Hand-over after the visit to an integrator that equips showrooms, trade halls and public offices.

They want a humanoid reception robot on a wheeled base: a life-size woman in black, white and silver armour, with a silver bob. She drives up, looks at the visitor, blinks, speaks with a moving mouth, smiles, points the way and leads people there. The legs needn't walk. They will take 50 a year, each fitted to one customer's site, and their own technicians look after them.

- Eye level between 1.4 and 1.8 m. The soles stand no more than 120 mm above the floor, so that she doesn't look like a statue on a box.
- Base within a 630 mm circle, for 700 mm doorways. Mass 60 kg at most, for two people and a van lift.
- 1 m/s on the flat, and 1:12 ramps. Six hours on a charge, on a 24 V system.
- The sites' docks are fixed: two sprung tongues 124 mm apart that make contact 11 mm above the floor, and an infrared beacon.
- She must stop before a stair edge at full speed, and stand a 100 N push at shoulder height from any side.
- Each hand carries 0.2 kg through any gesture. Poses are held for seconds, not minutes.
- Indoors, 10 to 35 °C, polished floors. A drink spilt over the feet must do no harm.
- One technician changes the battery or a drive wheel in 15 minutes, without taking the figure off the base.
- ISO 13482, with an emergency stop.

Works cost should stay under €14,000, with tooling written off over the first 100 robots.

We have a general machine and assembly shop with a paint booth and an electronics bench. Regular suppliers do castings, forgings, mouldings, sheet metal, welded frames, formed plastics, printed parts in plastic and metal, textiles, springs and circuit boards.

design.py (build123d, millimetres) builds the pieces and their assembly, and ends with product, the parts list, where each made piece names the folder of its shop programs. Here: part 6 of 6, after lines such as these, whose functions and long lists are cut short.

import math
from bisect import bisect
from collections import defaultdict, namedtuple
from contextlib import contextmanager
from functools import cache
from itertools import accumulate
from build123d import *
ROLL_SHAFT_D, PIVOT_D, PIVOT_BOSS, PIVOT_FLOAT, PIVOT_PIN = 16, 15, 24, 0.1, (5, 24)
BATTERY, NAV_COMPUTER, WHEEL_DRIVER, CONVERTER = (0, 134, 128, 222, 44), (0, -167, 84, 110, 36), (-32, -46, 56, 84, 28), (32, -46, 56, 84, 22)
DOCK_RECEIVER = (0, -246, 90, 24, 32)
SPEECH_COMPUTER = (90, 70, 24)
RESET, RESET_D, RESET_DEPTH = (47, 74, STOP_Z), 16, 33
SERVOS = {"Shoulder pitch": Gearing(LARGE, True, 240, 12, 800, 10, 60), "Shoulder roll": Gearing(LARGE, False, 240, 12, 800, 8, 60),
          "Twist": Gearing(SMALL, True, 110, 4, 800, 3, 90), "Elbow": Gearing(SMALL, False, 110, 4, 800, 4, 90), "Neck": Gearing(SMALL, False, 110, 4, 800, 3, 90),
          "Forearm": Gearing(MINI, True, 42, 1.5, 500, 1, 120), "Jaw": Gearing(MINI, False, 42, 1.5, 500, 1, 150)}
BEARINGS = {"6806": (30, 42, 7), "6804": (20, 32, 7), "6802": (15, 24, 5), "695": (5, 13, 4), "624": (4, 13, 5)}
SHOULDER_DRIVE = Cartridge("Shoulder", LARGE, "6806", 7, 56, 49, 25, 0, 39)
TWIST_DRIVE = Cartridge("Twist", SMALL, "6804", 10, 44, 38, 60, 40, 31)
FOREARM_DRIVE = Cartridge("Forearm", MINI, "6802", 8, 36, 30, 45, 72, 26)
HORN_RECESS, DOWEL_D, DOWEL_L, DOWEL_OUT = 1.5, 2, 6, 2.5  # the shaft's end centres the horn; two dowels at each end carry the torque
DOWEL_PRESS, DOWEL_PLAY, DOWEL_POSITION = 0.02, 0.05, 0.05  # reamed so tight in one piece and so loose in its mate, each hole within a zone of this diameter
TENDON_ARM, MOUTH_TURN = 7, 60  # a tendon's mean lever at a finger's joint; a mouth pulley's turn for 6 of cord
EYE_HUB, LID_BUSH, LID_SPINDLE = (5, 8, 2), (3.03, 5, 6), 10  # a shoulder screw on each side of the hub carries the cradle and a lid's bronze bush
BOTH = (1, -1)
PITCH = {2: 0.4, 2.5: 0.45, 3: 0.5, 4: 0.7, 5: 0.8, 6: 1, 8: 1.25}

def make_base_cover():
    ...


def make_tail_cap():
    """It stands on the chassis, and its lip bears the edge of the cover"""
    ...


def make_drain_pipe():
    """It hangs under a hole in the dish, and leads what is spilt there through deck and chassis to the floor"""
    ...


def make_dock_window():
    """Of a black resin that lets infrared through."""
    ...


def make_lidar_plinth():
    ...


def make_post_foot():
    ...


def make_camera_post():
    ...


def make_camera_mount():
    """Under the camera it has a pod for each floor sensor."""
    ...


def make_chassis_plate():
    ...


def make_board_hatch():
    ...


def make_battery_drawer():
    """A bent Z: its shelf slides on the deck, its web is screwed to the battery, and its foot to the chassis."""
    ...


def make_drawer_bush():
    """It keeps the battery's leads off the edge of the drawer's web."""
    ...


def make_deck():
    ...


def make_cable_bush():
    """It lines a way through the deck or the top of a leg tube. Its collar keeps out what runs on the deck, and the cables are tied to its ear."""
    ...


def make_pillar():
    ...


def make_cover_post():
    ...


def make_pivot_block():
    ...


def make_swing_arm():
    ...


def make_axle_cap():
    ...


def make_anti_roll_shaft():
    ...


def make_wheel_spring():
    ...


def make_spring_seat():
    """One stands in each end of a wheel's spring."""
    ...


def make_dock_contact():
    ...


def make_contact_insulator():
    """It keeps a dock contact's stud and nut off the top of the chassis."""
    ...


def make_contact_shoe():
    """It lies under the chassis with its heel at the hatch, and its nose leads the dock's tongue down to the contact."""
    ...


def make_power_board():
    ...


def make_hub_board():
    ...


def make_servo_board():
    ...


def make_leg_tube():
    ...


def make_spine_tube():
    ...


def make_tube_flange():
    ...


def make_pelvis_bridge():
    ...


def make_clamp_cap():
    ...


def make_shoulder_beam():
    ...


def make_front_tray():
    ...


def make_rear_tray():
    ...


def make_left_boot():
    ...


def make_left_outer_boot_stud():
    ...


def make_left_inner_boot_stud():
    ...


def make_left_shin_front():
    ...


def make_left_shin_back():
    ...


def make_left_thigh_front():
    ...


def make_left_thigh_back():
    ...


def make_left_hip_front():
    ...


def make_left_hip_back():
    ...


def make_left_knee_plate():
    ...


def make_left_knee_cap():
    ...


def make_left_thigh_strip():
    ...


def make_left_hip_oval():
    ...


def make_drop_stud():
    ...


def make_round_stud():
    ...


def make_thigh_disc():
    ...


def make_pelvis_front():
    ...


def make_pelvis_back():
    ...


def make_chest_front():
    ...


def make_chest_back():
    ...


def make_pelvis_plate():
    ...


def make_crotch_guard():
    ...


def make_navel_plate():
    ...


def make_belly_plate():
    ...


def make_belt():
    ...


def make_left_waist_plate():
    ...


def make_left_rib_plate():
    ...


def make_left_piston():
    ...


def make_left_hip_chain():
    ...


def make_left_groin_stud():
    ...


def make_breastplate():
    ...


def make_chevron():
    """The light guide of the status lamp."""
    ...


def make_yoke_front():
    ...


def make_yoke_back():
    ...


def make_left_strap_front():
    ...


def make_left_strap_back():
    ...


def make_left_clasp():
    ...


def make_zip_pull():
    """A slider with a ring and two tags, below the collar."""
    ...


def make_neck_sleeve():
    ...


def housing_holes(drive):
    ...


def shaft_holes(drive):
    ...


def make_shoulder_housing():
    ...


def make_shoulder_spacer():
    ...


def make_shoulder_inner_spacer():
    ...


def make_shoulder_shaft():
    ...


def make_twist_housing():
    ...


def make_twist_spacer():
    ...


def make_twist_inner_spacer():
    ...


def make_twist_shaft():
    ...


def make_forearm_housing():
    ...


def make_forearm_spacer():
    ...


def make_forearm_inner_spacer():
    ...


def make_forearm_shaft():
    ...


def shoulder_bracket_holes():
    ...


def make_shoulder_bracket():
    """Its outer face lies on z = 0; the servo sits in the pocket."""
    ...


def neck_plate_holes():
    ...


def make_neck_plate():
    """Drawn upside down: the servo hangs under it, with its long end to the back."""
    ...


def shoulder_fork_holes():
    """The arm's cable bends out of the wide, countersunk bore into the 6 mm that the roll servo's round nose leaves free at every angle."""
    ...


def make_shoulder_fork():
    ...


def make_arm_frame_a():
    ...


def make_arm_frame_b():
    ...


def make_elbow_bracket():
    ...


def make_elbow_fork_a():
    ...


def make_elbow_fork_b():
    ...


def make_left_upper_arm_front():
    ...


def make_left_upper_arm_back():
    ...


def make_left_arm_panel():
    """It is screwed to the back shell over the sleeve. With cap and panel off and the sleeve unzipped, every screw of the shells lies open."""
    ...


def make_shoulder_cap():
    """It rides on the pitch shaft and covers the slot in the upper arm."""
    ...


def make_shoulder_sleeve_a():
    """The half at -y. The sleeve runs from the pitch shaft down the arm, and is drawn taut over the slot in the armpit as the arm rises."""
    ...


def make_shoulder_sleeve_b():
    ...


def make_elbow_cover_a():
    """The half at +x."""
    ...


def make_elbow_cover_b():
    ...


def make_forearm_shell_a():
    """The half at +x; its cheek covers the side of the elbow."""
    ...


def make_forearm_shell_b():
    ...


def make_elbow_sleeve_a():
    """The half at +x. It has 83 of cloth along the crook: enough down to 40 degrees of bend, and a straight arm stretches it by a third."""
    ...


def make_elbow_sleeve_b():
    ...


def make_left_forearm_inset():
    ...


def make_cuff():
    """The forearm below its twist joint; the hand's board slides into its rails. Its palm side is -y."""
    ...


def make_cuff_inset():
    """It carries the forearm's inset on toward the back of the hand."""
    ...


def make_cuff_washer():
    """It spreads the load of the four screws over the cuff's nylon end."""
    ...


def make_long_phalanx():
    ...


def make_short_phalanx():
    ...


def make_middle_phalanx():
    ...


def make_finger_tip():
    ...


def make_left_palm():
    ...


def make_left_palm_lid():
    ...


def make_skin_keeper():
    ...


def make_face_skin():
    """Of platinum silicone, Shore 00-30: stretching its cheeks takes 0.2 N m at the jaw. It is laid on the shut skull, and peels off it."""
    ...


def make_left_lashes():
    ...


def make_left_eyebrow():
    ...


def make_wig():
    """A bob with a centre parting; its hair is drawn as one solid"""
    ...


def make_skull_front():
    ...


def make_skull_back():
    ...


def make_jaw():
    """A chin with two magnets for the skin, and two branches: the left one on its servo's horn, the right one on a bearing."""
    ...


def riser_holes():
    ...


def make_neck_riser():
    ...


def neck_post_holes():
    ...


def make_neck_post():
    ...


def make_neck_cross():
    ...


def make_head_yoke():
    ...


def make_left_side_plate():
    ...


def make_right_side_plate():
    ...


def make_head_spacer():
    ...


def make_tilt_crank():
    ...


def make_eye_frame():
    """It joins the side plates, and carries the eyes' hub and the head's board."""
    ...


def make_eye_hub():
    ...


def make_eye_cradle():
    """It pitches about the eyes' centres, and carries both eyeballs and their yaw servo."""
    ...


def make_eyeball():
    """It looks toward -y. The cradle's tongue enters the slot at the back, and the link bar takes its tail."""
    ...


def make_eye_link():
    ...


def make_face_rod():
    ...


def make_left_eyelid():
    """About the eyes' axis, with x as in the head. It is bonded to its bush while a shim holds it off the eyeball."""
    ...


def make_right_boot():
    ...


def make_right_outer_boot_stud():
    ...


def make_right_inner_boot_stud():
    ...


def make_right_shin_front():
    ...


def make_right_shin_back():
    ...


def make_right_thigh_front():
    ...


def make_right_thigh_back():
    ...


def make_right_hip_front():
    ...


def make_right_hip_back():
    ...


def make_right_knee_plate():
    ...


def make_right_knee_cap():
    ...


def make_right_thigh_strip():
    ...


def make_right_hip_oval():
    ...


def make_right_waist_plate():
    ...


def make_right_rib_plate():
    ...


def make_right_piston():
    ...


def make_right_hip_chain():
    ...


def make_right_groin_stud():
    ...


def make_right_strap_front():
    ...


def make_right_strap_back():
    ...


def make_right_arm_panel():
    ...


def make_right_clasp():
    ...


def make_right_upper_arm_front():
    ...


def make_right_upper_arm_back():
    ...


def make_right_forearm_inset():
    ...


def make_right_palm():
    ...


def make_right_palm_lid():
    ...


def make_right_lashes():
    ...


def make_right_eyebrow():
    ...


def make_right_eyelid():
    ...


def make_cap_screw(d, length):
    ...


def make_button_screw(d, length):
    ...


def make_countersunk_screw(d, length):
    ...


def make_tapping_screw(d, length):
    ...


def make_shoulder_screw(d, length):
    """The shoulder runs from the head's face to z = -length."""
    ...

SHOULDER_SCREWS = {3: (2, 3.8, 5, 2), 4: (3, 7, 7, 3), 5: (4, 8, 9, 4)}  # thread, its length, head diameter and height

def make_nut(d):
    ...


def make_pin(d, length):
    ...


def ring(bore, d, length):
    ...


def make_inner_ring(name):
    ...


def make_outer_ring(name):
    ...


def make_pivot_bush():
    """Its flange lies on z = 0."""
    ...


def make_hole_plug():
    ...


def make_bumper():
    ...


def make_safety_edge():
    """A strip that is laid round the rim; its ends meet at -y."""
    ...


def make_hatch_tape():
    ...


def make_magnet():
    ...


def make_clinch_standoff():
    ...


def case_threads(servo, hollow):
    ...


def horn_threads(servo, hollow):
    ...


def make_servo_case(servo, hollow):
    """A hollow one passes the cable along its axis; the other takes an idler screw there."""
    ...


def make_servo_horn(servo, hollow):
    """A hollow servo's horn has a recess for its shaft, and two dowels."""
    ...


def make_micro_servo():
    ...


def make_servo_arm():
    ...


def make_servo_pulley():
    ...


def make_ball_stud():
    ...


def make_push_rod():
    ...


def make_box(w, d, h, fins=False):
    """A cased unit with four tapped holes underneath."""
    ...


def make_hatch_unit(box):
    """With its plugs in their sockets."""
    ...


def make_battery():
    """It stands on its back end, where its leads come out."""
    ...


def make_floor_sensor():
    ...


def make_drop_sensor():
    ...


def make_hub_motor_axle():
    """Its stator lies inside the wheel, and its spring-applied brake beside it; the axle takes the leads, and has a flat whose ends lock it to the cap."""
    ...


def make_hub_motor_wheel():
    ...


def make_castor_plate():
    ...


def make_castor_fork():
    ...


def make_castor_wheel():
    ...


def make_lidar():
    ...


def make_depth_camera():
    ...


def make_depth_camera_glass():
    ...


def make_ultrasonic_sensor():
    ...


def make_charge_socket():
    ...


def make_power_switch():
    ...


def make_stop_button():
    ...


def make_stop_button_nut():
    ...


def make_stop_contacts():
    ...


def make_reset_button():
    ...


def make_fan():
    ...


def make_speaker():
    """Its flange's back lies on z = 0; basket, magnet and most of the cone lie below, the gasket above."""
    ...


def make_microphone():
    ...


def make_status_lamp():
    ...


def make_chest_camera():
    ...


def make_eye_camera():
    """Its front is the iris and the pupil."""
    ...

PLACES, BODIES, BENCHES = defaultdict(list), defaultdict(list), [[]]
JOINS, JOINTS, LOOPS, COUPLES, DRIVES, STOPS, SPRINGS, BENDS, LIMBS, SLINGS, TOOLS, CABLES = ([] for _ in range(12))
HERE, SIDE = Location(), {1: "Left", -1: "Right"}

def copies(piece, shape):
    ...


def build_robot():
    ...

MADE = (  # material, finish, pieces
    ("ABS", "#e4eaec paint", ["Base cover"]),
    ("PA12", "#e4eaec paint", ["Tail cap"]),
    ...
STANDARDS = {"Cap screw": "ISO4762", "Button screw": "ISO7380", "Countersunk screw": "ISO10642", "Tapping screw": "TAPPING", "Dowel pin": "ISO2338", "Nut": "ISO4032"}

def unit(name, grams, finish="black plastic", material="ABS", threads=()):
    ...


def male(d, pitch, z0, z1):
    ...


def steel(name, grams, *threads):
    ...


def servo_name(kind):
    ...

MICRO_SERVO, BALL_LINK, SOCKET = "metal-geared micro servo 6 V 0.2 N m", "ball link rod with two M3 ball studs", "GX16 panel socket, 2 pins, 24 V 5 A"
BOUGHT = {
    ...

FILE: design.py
    "Face servo arm": unit(MICRO_SERVO, 0.5, "white plastic", "PA6"),
    **{f"{kind} servo": unit(servo_name(kind), round(0.9 * g.grams), "black paint", "aluminium", case_threads(g.size, g.hollow)) for kind, g in SERVOS.items()},
    **{f"{kind} servo horn": unit(servo_name(kind), round(0.1 * g.grams), "aluminium", "aluminium", horn_threads(g.size, g.hollow)) for kind, g in SERVOS.items()},
    **{f"Bearing {name} {part} ring": {"bought": f"BEARING {name}"} for name in BEARINGS for part in ("inner", "outer")},
    **{f"Bearing 6806 {part} ring": steel("ball bearing 6806-2Z, 30 x 42 x 7", grams) for part, grams in (("inner", 9), ("outer", 17))},
    **{f"Spring pin 2x{length}": steel(f"spring pin ISO 8752 2 x {length}", round(0.018 * length, 2)) for length in (12, 16, 24, 32)},
    "Shoulder screw 3x3": steel("shoulder screw 3 x 3, M2", 0.5, male(2, -PITCH[2], -3, -3 - SHOULDER_SCREWS[3][1])),  # it forms its own thread in the plastic, which locks it
    **{f"Shoulder screw {d}x{length}": steel(f"shoulder screw {d} x {length}, M{thread}", grams, male(thread, PITCH[thread], -length, -length - reach))
       for d, length, grams in ((3, 10, 0.9), (4, 6, 1.7), (4, 8, 1.9), (5, 8, 3.7)) for thread, reach, *_ in [SHOULDER_SCREWS[d]]},
}


def piece_list():
    made = {name: {"folder": name.lower().replace(" ", "_"), "material": material, "finish": finish} for material, finish, names in MADE for name in names}
    fasteners = {name: {"bought": f"{STANDARDS[kind]} {size}"} for name in PLACES for kind, _, size in [name.rpartition(" ")] if kind in STANDARDS}
    return {**made, **fasteners, **BOUGHT}


def dowel_tolerances():
    """Each pair of dowel holes is drilled and reamed through one jig-bored plate with hardened bushes, so that any two mates go together."""
    pieces = {"Shoulder bracket": shoulder_bracket_holes(), "Shoulder fork": shoulder_fork_holes(), "Neck plate": neck_plate_holes(), "Neck riser": riser_holes(), "Neck post": neck_post_holes()}
    for kind in (SHOULDER_DRIVE, TWIST_DRIVE, FOREARM_DRIVE):
        pieces.update({f"{kind.name} housing": housing_holes(kind), f"{kind.name} shaft": shaft_holes(kind)})
    return {piece: {"general": "ISO 2768-mK", "features": [{"at": list(Vector(h["at"]) + Vector(h["along"]) * DOWEL_D), "position": DOWEL_POSITION} for h in holes if round(h.get("ream", 0)) == DOWEL_D]}
            for piece, holes in pieces.items()}



def fingers(side, curl):
    return {f"{side} {name}": curl for name in ("thumb", "index", "middle finger", "ring finger", "little finger")}


def lids(angle):
    return {"left eyelid": angle, "right eyelid": angle}


def mouth(angle):
    """The chin hangs on the jaw's magnets, and goes where it goes."""
    return {"jaw": angle, "chin": angle}


SHOW = [
    {"move": {"roll": 400, "neck yaw": -20, "eye yaw": -15, "left elbow": -50, "right elbow": -45, "right upper-arm twist": -16}, "seconds": 1.6},
    {"move": {"neck yaw": -6, "eye yaw": 0, "neck pitch": 10, **lids(40), "right shoulder pitch": 62, "right shoulder roll": 18, "right elbow": 0, "right forearm twist": -55, **fingers("right", -10)}, "seconds": 1.3},
    {"move": {"neck pitch": 0, "neck roll": -8, **lids(0), "right upper-arm twist": -45, **mouth(10), "left mouth corner": MOUTH_TURN, "right mouth corner": MOUTH_TURN}, "seconds": 0.6},
    {"move": {"right upper-arm twist": 0, **mouth(0)}, "seconds": 0.6},
    {"move": {"neck roll": 0, "neck yaw": 24, "eye yaw": 20, "eye pitch": -6, **mouth(10), "right shoulder pitch": 0, "right shoulder roll": 0, "right forearm twist": 0, **fingers("right", 35),
              "left shoulder pitch": 35, "left shoulder roll": 25, "left upper-arm twist": -45, "left elbow": -45, "left forearm twist": 30, **fingers("left", -10)}, "seconds": 1.5},
    {"move": {"neck yaw": 0, "eye yaw": 0, "eye pitch": 0, **mouth(0), "left mouth corner": 0, "right mouth corner": 0, **fingers("right", 0), **fingers("left", 0),
              "left shoulder pitch": 0, "left shoulder roll": 0, "left upper-arm twist": 0, "left elbow": 0, "left forearm twist": 0}, "seconds": 1.2},
]


if __name__ == "__main__":
    build_robot()
    assembly = Compound(children=[
        PLACES["Chassis plate"][0] * make_chassis_plate(),  # Chassis plate-1
        PLACES["Safety edge"][0] * make_safety_edge(),  # Safety edge-1
        *copies("Bumper", make_bumper()),  # Bumper
        PLACES["Dock receiver"][0] * make_box(*DOCK_RECEIVER[2:]),  # Dock receiver-1
        *copies("Button screw M4x14", make_button_screw(4, 14)),  # Button screw M4x14
        *copies("Contact insulator", make_contact_insulator()),  # Contact insulator
        *copies("Contact shoe", make_contact_shoe()),  # Contact shoe
        *copies("Dock contact", make_dock_contact()),  # Dock contact
        *copies("Nut M5", make_nut(5)),  # Nut M5
        *copies("Drop sensor", make_drop_sensor()),  # Drop sensor
        *copies("Cap screw M2.5x8", make_cap_screw(2.5, 8)),  # Cap screw M2.5x8
        *copies("Spring seat", make_spring_seat()),  # Spring seat
        *copies("Wheel spring", make_wheel_spring()),  # Wheel spring
        *copies("Swing arm", make_swing_arm()),  # Swing arm
        *copies("Pivot bush", make_pivot_bush()),  # Pivot bush
        PLACES["Anti roll shaft"][0] * make_anti_roll_shaft(),  # Anti roll shaft-1
        *copies("Spring pin 5x24", make_pin(*PIVOT_PIN)),  # Spring pin 5x24
        *copies("Pivot block", make_pivot_block()),  # Pivot block
        *copies("Hub motor axle", make_hub_motor_axle()),  # Hub motor axle
        *copies("Hub motor wheel", make_hub_motor_wheel()),  # Hub motor wheel
        *copies("Axle cap", make_axle_cap()),  # Axle cap
        *copies("Pillar", make_pillar()),  # Pillar
        *copies("Button screw M6x16", make_button_screw(6, 16)),  # Button screw M6x16
        PLACES["Deck"][0] * make_deck(),  # Deck-1
        *copies("Cable bush", make_cable_bush()),  # Cable bush
        *copies("Hole plug", make_hole_plug()),  # Hole plug
        *copies("Castor plate", make_castor_plate()),  # Castor plate
        *copies("Castor fork", make_castor_fork()),  # Castor fork
        *copies("Castor wheel", make_castor_wheel()),  # Castor wheel
        *copies("Button screw M6x10", make_button_screw(6, 10)),  # Button screw M6x10
        *copies("Cover post", make_cover_post()),  # Cover post
        PLACES["Post foot"][0] * make_post_foot(),  # Post foot-1
        PLACES["Camera post"][0] * make_camera_post(),  # Camera post-1
        *copies("Button screw M4x8", make_button_screw(4, 8)),  # Button screw M4x8
        *copies("Button screw M5x12", make_button_screw(5, 12)),  # Button screw M5x12
        PLACES["Board hatch"][0] * make_board_hatch(),  # Board hatch-1
        *copies("Hatch tape", make_hatch_tape()),  # Hatch tape
        PLACES["Navigation computer"][0] * make_hatch_unit(NAV_COMPUTER),  # Navigation computer-1
        PLACES["Wheel driver"][0] * make_hatch_unit(WHEEL_DRIVER),  # Wheel driver-1
        PLACES["Supply converter"][0] * make_hatch_unit(CONVERTER),  # Supply converter-1
        *copies("Countersunk screw M4x8", make_countersunk_screw(4, 8)),  # Countersunk screw M4x8
        *copies("Tube flange", make_tube_flange()),  # Tube flange
        *copies("Leg tube", make_leg_tube()),  # Leg tube
        *copies("Button screw M8x16", make_button_screw(8, 16)),  # Button screw M8x16
        PLACES["Base cover"][0] * make_base_cover(),  # Base cover-1
        PLACES["Dock window"][0] * make_dock_window(),  # Dock window-1
        *copies("Drain pipe", make_drain_pipe()),  # Drain pipe
        *copies("Ultrasonic sensor", make_ultrasonic_sensor()),  # Ultrasonic sensor
        *copies("Sensor nut", make_nut(16)),  # Sensor nut
        PLACES["Power switch"][0] * make_power_switch(),  # Power switch-1
        PLACES["Switch nut"][0] * make_nut(20),  # Switch nut-1
        PLACES["Charge socket"][0] * make_charge_socket(),  # Charge socket-1
        PLACES["Socket nut"][0] * make_nut(16),  # Socket nut-1
        PLACES["Lidar plinth"][0] * make_lidar_plinth(),  # Lidar plinth-1
        PLACES["Lidar"][0] * make_lidar(),  # Lidar-1
        *copies("Button screw M3x16", make_button_screw(3, 16)),  # Button screw M3x16
        *copies("Button screw M4x10", make_button_screw(4, 10)),  # Button screw M4x10
        PLACES["Battery drawer"][0] * make_battery_drawer(),  # Battery drawer-1
        PLACES["Drawer bush"][0] * make_drawer_bush(),  # Drawer bush-1
        *copies("Clinch standoff", make_clinch_standoff()),  # Clinch standoff
        PLACES["Power board"][0] * make_power_board(),  # Power board-1
        *copies("Cap screw M3x6", make_cap_screw(3, 6)),  # Cap screw M3x6
        PLACES["Battery"][0] * make_battery(),  # Battery-1
        PLACES["Tail cap"][0] * make_tail_cap(),  # Tail cap-1
        *copies("Cap screw M4x12", make_cap_screw(4, 12)),  # Cap screw M4x12
        PLACES["Left boot"][0] * make_left_boot(),  # Left boot-1
        PLACES["Left outer boot stud"][0] * make_left_outer_boot_stud(),  # Left outer boot stud-1
        PLACES["Left inner boot stud"][0] * make_left_inner_boot_stud(),  # Left inner boot stud-1
        *copies("Cap screw M4x25", make_cap_screw(4, 25)),  # Cap screw M4x25
        PLACES["Right boot"][0] * make_right_boot(),  # Right boot-1
        PLACES["Right outer boot stud"][0] * make_right_outer_boot_stud(),  # Right outer boot stud-1
        PLACES["Right inner boot stud"][0] * make_right_inner_boot_stud(),  # Right inner boot stud-1
        PLACES["Pelvis bridge"][0] * make_pelvis_bridge(),  # Pelvis bridge-1
        *copies("Clamp cap", make_clamp_cap()),  # Clamp cap
        *copies("Cap screw M6x35", make_cap_screw(6, 35)),  # Cap screw M6x35
        PLACES["Spine tube"][0] * make_spine_tube(),  # Spine tube-1
        *copies("Cap screw M8x25", make_cap_screw(8, 25)),  # Cap screw M8x25
        PLACES["Shoulder beam"][0] * make_shoulder_beam(),  # Shoulder beam-1
        *copies("Cap screw M8x20", make_cap_screw(8, 20)),  # Cap screw M8x20
        *copies("Shoulder bracket", make_shoulder_bracket()),  # Shoulder bracket
        *copies("Shoulder housing", make_shoulder_housing()),  # Shoulder housing
        *copies("Bearing 6806 outer ring", make_outer_ring("6806")),  # Bearing 6806 outer ring
        *copies("Bearing 6806 inner ring", make_inner_ring("6806")),  # Bearing 6806 inner ring
        *copies("Shoulder spacer", make_shoulder_spacer()),  # Shoulder spacer
        *copies("Shoulder inner spacer", make_shoulder_inner_spacer()),  # Shoulder inner spacer
        *copies("Shoulder shaft", make_shoulder_shaft()),  # Shoulder shaft
        *copies("Dowel pin 2x6", make_pin(2, 6)),  # Dowel pin 2x6
        *copies("Cap screw M3x16", make_cap_screw(3, 16)),  # Cap screw M3x16
        *copies("Shoulder pitch servo", make_servo_case(*SERVOS["Shoulder pitch"][:2])),  # Shoulder pitch servo
        *copies("Shoulder pitch servo horn", make_servo_horn(*SERVOS["Shoulder pitch"][:2])),  # Shoulder pitch servo horn
        *copies("Cap screw M4x10", make_cap_screw(4, 10)),  # Cap screw M4x10
        *copies("Cap screw M5x20", make_cap_screw(5, 20)),  # Cap screw M5x20
        *copies("Twist housing", make_twist_housing()),  # Twist housing
        *copies("Bearing 6804 outer ring", make_outer_ring("6804")),  # Bearing 6804 outer ring
        *copies("Bearing 6804 inner ring", make_inner_ring("6804")),  # Bearing 6804 inner ring
        *copies("Twist spacer", make_twist_spacer()),  # Twist spacer
        *copies("Twist inner spacer", make_twist_inner_spacer()),  # Twist inner spacer
        *copies("Twist shaft", make_twist_shaft()),  # Twist shaft
        PLACES["Neck plate"][0] * make_neck_plate(),  # Neck plate-1
        *copies("Countersunk screw M3x10", make_countersunk_screw(3, 10)),  # Countersunk screw M3x10
        *copies("Twist servo", make_servo_case(*SERVOS["Twist"][:2])),  # Twist servo
        *copies("Twist servo horn", make_servo_horn(*SERVOS["Twist"][:2])),  # Twist servo horn
        *copies("Cap screw M3x10", make_cap_screw(3, 10)),  # Cap screw M3x10
        PLACES["Rear tray"][0] * make_rear_tray(),  # Rear tray-1
        PLACES["Hub board"][0] * make_hub_board(),  # Hub board-1
        PLACES["Front tray"][0] * make_front_tray(),  # Front tray-1
        PLACES["Speech computer"][0] * make_box(*SPEECH_COMPUTER, fins=True),  # Speech computer-1
        PLACES["Pelvis back"][0] * make_pelvis_back(),  # Pelvis back-1
        PLACES["Stop button"][0] * make_stop_button(),  # Stop button-1
        PLACES["Stop button nut"][0] * make_stop_button_nut(),  # Stop button nut-1
        PLACES["Stop contacts"][0] * make_stop_contacts(),  # Stop contacts-1
        PLACES["Reset button"][0] * make_reset_button(),  # Reset button-1
        PLACES["Reset button nut"][0] * make_nut(RESET_D),  # Reset button nut-1
        PLACES["Pelvis front"][0] * make_pelvis_front(),  # Pelvis front-1
        *copies("Speaker", make_speaker()),  # Speaker
        *copies("Tapping screw 2.9x6.5", make_tapping_screw(2.9, 6.5)),  # Tapping screw 2.9x6.5
        PLACES["Pelvis plate"][0] * make_pelvis_plate(),  # Pelvis plate-1
        PLACES["Crotch guard"][0] * make_crotch_guard(),  # Crotch guard-1
        PLACES["Navel plate"][0] * make_navel_plate(),  # Navel plate-1
        PLACES["Belly plate"][0] * make_belly_plate(),  # Belly plate-1
        PLACES["Left waist plate"][0] * make_left_waist_plate(),  # Left waist plate-1
        PLACES["Left piston"][0] * make_left_piston(),  # Left piston-1
        PLACES["Left hip chain"][0] * make_left_hip_chain(),  # Left hip chain-1
        PLACES["Left groin stud"][0] * make_left_groin_stud(),  # Left groin stud-1
        PLACES["Right waist plate"][0] * make_right_waist_plate(),  # Right waist plate-1
        PLACES["Right piston"][0] * make_right_piston(),  # Right piston-1
        PLACES["Right hip chain"][0] * make_right_hip_chain(),  # Right hip chain-1
        PLACES["Right groin stud"][0] * make_right_groin_stud(),  # Right groin stud-1
        *copies("Round stud", make_round_stud()),  # Round stud
        *copies("Tapping screw 3.5x16", make_tapping_screw(3.5, 16)),  # Tapping screw 3.5x16
        PLACES["Left shin front"][0] * make_left_shin_front(),  # Left shin front-1
        PLACES["Left knee plate"][0] * make_left_knee_plate(),  # Left knee plate-1
        *copies("Drop stud", make_drop_stud()),  # Drop stud
        PLACES["Left shin back"][0] * make_left_shin_back(),  # Left shin back-1
        PLACES["Left thigh front"][0] * make_left_thigh_front(),  # Left thigh front-1
        PLACES["Left knee cap"][0] * make_left_knee_cap(),  # Left knee cap-1
        PLACES["Left thigh strip"][0] * make_left_thigh_strip(),  # Left thigh strip-1
        *copies("Thigh disc", make_thigh_disc()),  # Thigh disc
        PLACES["Left thigh back"][0] * make_left_thigh_back(),  # Left thigh back-1
        PLACES["Left hip front"][0] * make_left_hip_front(),  # Left hip front-1
        PLACES["Left hip oval"][0] * make_left_hip_oval(),  # Left hip oval-1
        PLACES["Left hip back"][0] * make_left_hip_back(),  # Left hip back-1
        PLACES["Right shin front"][0] * make_right_shin_front(),  # Right shin front-1
        PLACES["Right knee plate"][0] * make_right_knee_plate(),  # Right knee plate-1
        PLACES["Right shin back"][0] * make_right_shin_back(),  # Right shin back-1
        PLACES["Right thigh front"][0] * make_right_thigh_front(),  # Right thigh front-1
        PLACES["Right knee cap"][0] * make_right_knee_cap(),  # Right knee cap-1
        PLACES["Right thigh strip"][0] * make_right_thigh_strip(),  # Right thigh strip-1
        PLACES["Right thigh back"][0] * make_right_thigh_back(),  # Right thigh back-1
        PLACES["Right hip front"][0] * make_right_hip_front(),  # Right hip front-1
        PLACES["Right hip oval"][0] * make_right_hip_oval(),  # Right hip oval-1
        PLACES["Right hip back"][0] * make_right_hip_back(),  # Right hip back-1
        PLACES["Chest back"][0] * make_chest_back(),  # Chest back-1
        PLACES["Yoke back"][0] * make_yoke_back(),  # Yoke back-1
        PLACES["Left strap back"][0] * make_left_strap_back(),  # Left strap back-1
        PLACES["Right strap back"][0] * make_right_strap_back(),  # Right strap back-1
        PLACES["Fan"][0] * make_fan(),  # Fan-1
        *copies("Tapping screw 2.9x16", make_tapping_screw(2.9, 16)),  # Tapping screw 2.9x16
        PLACES["Chest front"][0] * make_chest_front(),  # Chest front-1
        *copies("Microphone", make_microphone()),  # Microphone
        PLACES["Status lamp"][0] * make_status_lamp(),  # Status lamp-1
        PLACES["Yoke front"][0] * make_yoke_front(),  # Yoke front-1
        PLACES["Zip pull"][0] * make_zip_pull(),  # Zip pull-1
        PLACES["Left clasp"][0] * make_left_clasp(),  # Left clasp-1

        PLACES["Right clasp"][0] * make_right_clasp(),  # Right clasp-1
        PLACES["Breastplate"][0] * make_breastplate(),  # Breastplate-1
        PLACES["Chest camera"][0] * make_chest_camera(),  # Chest camera-1
        PLACES["Chevron"][0] * make_chevron(),  # Chevron-1
        PLACES["Belt"][0] * make_belt(),  # Belt-1
        PLACES["Left rib plate"][0] * make_left_rib_plate(),  # Left rib plate-1
        PLACES["Right rib plate"][0] * make_right_rib_plate(),  # Right rib plate-1
        PLACES["Left strap front"][0] * make_left_strap_front(),  # Left strap front-1
        PLACES["Right strap front"][0] * make_right_strap_front(),  # Right strap front-1
        PLACES["Camera mount"][0] * make_camera_mount(),  # Camera mount-1
        *copies("Floor sensor", make_floor_sensor()),  # Floor sensor
        PLACES["Depth camera"][0] * make_depth_camera(),  # Depth camera-1
        PLACES["Depth camera glass"][0] * make_depth_camera_glass(),  # Depth camera glass-1
        *copies("Button screw M3x8", make_button_screw(3, 8)),  # Button screw M3x8
        *copies("Tapping screw 2.9x9.5", make_tapping_screw(2.9, 9.5)),  # Tapping screw 2.9x9.5
        *copies("Shoulder fork", make_shoulder_fork()),  # Shoulder fork
        *copies("Cap screw M3x50", make_cap_screw(3, 50)),  # Cap screw M3x50
        *copies("Arm frame A", make_arm_frame_a()),  # Arm frame A
        *copies("Arm frame B", make_arm_frame_b()),  # Arm frame B
        *copies("Elbow bracket", make_elbow_bracket()),  # Elbow bracket
        *copies("Cap screw M3x40", make_cap_screw(3, 40)),  # Cap screw M3x40
        *copies("Elbow servo", make_servo_case(*SERVOS["Elbow"][:2])),  # Elbow servo
        *copies("Elbow servo horn", make_servo_horn(*SERVOS["Elbow"][:2])),  # Elbow servo horn
        *copies("Elbow cover A", make_elbow_cover_a()),  # Elbow cover A
        *copies("Cap screw M3x8", make_cap_screw(3, 8)),  # Cap screw M3x8
        *copies("Elbow cover B", make_elbow_cover_b()),  # Elbow cover B
        *copies("Forearm housing", make_forearm_housing()),  # Forearm housing
        *copies("Bearing 6802 outer ring", make_outer_ring("6802")),  # Bearing 6802 outer ring
        *copies("Bearing 6802 inner ring", make_inner_ring("6802")),  # Bearing 6802 inner ring
        *copies("Forearm spacer", make_forearm_spacer()),  # Forearm spacer
        *copies("Forearm inner spacer", make_forearm_inner_spacer()),  # Forearm inner spacer
        *copies("Forearm shaft", make_forearm_shaft()),  # Forearm shaft
        *copies("Elbow fork A", make_elbow_fork_a()),  # Elbow fork A
        *copies("Elbow fork B", make_elbow_fork_b()),  # Elbow fork B
        *copies("Forearm servo", make_servo_case(*SERVOS["Forearm"][:2])),  # Forearm servo
        *copies("Forearm servo horn", make_servo_horn(*SERVOS["Forearm"][:2])),  # Forearm servo horn
        *copies("Cap screw M2.5x10", make_cap_screw(2.5, 10)),  # Cap screw M2.5x10
        *copies("Cuff", make_cuff()),  # Cuff
        *copies("Cuff inset", make_cuff_inset()),  # Cuff inset
        *copies("Cuff washer", make_cuff_washer()),  # Cuff washer
        *copies("Cap screw M2x40", make_cap_screw(2, 40)),  # Cap screw M2x40
        *copies("Servo board", make_servo_board()),  # Servo board
        *copies("Button screw M3x10", make_button_screw(3, 10)),  # Button screw M3x10
        *copies("Bearing 695 outer ring", make_outer_ring("695")),  # Bearing 695 outer ring
        *copies("Bearing 695 inner ring", make_inner_ring("695")),  # Bearing 695 inner ring
        *copies("Shoulder screw 5x8", make_shoulder_screw(5, 8)),  # Shoulder screw 5x8
        *copies("Forearm shell A", make_forearm_shell_a()),  # Forearm shell A
        *copies("Forearm shell B", make_forearm_shell_b()),  # Forearm shell B
        PLACES["Left forearm inset"][0] * make_left_forearm_inset(),  # Left forearm inset-1
        *copies("Elbow sleeve A", make_elbow_sleeve_a()),  # Elbow sleeve A
        *copies("Elbow sleeve B", make_elbow_sleeve_b()),  # Elbow sleeve B
        PLACES["Left palm"][0] * make_left_palm(),  # Left palm-1
        *copies("Finger servo", make_micro_servo()),  # Finger servo
        *copies("Finger servo pulley", make_servo_pulley()),  # Finger servo pulley
        *copies("Tapping screw 2.2x6.5", make_tapping_screw(2.2, 6.5)),  # Tapping screw 2.2x6.5
        *copies("Short phalanx", make_short_phalanx()),  # Short phalanx
        *copies("Finger tip", make_finger_tip()),  # Finger tip
        *copies("Spring pin 2x12", make_pin(2, 12)),  # Spring pin 2x12
        *copies("Tapping screw 2.2x4.5", make_tapping_screw(2.2, 4.5)),  # Tapping screw 2.2x4.5
        *copies("Spring pin 2x16", make_pin(2, 16)),  # Spring pin 2x16
        *copies("Long phalanx", make_long_phalanx()),  # Long phalanx
        *copies("Middle phalanx", make_middle_phalanx()),  # Middle phalanx
        *copies("Spring pin 2x32", make_pin(2, 32)),  # Spring pin 2x32
        PLACES["Left palm lid"][0] * make_left_palm_lid(),  # Left palm lid-1
        *copies("Tapping screw 2.2x9.5", make_tapping_screw(2.2, 9.5)),  # Tapping screw 2.2x9.5
        *copies("Shoulder roll servo", make_servo_case(*SERVOS["Shoulder roll"][:2])),  # Shoulder roll servo
        *copies("Shoulder roll servo horn", make_servo_horn(*SERVOS["Shoulder roll"][:2])),  # Shoulder roll servo horn
        PLACES["Left upper arm back"][0] * make_left_upper_arm_back(),  # Left upper arm back-1
        PLACES["Left upper arm front"][0] * make_left_upper_arm_front(),  # Left upper arm front-1
        *copies("Shoulder sleeve A", make_shoulder_sleeve_a()),  # Shoulder sleeve A
        *copies("Shoulder sleeve B", make_shoulder_sleeve_b()),  # Shoulder sleeve B
        PLACES["Left arm panel"][0] * make_left_arm_panel(),  # Left arm panel-1
        *copies("Shoulder cap", make_shoulder_cap()),  # Shoulder cap
        PLACES["Right forearm inset"][0] * make_right_forearm_inset(),  # Right forearm inset-1
        PLACES["Right palm"][0] * make_right_palm(),  # Right palm-1
        PLACES["Right palm lid"][0] * make_right_palm_lid(),  # Right palm lid-1
        PLACES["Right upper arm back"][0] * make_right_upper_arm_back(),  # Right upper arm back-1
        PLACES["Right upper arm front"][0] * make_right_upper_arm_front(),  # Right upper arm front-1
        PLACES["Right arm panel"][0] * make_right_arm_panel(),  # Right arm panel-1
        PLACES["Neck riser"][0] * make_neck_riser(),  # Neck riser-1
        PLACES["Neck post"][0] * make_neck_post(),  # Neck post-1
        *copies("Cap screw M3x60", make_cap_screw(3, 60)),  # Cap screw M3x60
        PLACES["Neck sleeve"][0] * make_neck_sleeve(),  # Neck sleeve-1
        PLACES["Neck cross"][0] * make_neck_cross(),  # Neck cross-1
        PLACES["Dowel pin 4x26"][0] * make_pin(4, 26),  # Dowel pin 4x26-1
        PLACES["Eye frame"][0] * make_eye_frame(),  # Eye frame-1
        PLACES["Eye hub"][0] * make_eye_hub(),  # Eye hub-1
        PLACES["Eye cradle"][0] * make_eye_cradle(),  # Eye cradle-1
        *copies("Face servo", make_micro_servo()),  # Face servo
        *copies("Face servo arm", make_servo_arm()),  # Face servo arm
        *copies("Lid bush", ring(*LID_BUSH)),  # Lid bush
        *copies("Shoulder screw 3x10", make_shoulder_screw(3, 10)),  # Shoulder screw 3x10
        *copies("Eyeball", make_eyeball()),  # Eyeball
        *copies("Spring pin 2x24", make_pin(2, 24)),  # Spring pin 2x24
        *copies("Eye camera", make_eye_camera()),  # Eye camera
        PLACES["Eye link"][0] * make_eye_link(),  # Eye link-1
        *copies("Shoulder screw 3x3", make_shoulder_screw(3, 3)),  # Shoulder screw 3x3
        PLACES["Left eyelid"][0] * make_left_eyelid(),  # Left eyelid-1
        PLACES["Right eyelid"][0] * make_right_eyelid(),  # Right eyelid-1
        PLACES["Left side plate"][0] * make_left_side_plate(),  # Left side plate-1
        *copies("Neck servo", make_servo_case(*SERVOS["Neck"][:2])),  # Neck servo
        *copies("Neck servo horn", make_servo_horn(*SERVOS["Neck"][:2])),  # Neck servo horn
        *copies("Mouth servo", make_micro_servo()),  # Mouth servo
        *copies("Mouth servo pulley", make_servo_pulley()),  # Mouth servo pulley
        *copies("Face rod", make_face_rod()),  # Face rod
        PLACES["Jaw servo"][0] * make_servo_case(*SERVOS["Jaw"][:2]),  # Jaw servo-1
        PLACES["Jaw servo horn"][0] * make_servo_horn(*SERVOS["Jaw"][:2]),  # Jaw servo horn-1
        PLACES["Right side plate"][0] * make_right_side_plate(),  # Right side plate-1
        PLACES["Head yoke"][0] * make_head_yoke(),  # Head yoke-1
        PLACES["Head spacer"][0] * make_head_spacer(),  # Head spacer-1
        *copies("Shoulder screw 4x6", make_shoulder_screw(4, 6)),  # Shoulder screw 4x6
        PLACES["Jaw"][0] * make_jaw(),  # Jaw-1
        *copies("Cap screw M2x10", make_cap_screw(2, 10)),  # Cap screw M2x10
        PLACES["Bearing 624 outer ring"][0] * make_outer_ring("624"),  # Bearing 624 outer ring-1
        PLACES["Bearing 624 inner ring"][0] * make_inner_ring("624"),  # Bearing 624 inner ring-1
        PLACES["Shoulder screw 4x8"][0] * make_shoulder_screw(4, 8),  # Shoulder screw 4x8-1
        PLACES["Nut M3"][0] * make_nut(3),  # Nut M3-1
        *copies("Push rod", make_push_rod()),  # Push rod
        *copies("Ball stud", make_ball_stud()),  # Ball stud
        *copies("Tilt crank", make_tilt_crank()),  # Tilt crank
        PLACES["Skull back"][0] * make_skull_back(),  # Skull back-1
        PLACES["Skull front"][0] * make_skull_front(),  # Skull front-1
        PLACES["Face skin"][0] * make_face_skin(),  # Face skin-1
        *copies("Skin keeper", make_skin_keeper()),  # Skin keeper
        *copies("Magnet", make_magnet()),  # Magnet
        PLACES["Left lashes"][0] * make_left_lashes(),  # Left lashes-1
        PLACES["Right lashes"][0] * make_right_lashes(),  # Right lashes-1
        PLACES["Left eyebrow"][0] * make_left_eyebrow(),  # Left eyebrow-1
        PLACES["Right eyebrow"][0] * make_right_eyebrow(),  # Right eyebrow-1
        PLACES["Wig"][0] * make_wig(),  # Wig-1
    ])
    product = {
        "name": "Welcome robot",
        "yearly": 50,
        "pieces": piece_list(),
        "tolerances": dowel_tolerances(),
        "bodies": dict(BODIES),
        "joins": JOINS,
        "joints": JOINTS,
        "stops": STOPS,
        "loops": LOOPS,
        "couples": COUPLES,
        "springs": SPRINGS,
        "bends": BENDS,
        "limbs": LIMBS,
        "slings": SLINGS,
        "drives": DRIVES,
        "tools": TOOLS,
        "rolls": {"along": [0, -1, 0], "wheels": [*([f"{SIDE[s].lower()} wheel", f"Hub motor wheel-{k}"] for k, s in enumerate(BOTH, 1)), *([f"castor {k} wheel", f"Castor wheel-{k}"] for k in range(1, 5))]},
        "cables": CABLES,
        "order": BENCHES[0],
        "show": SHOW,
        "spec": {"grams": 54000, "volts": 24, "run_hours": 6},
    }
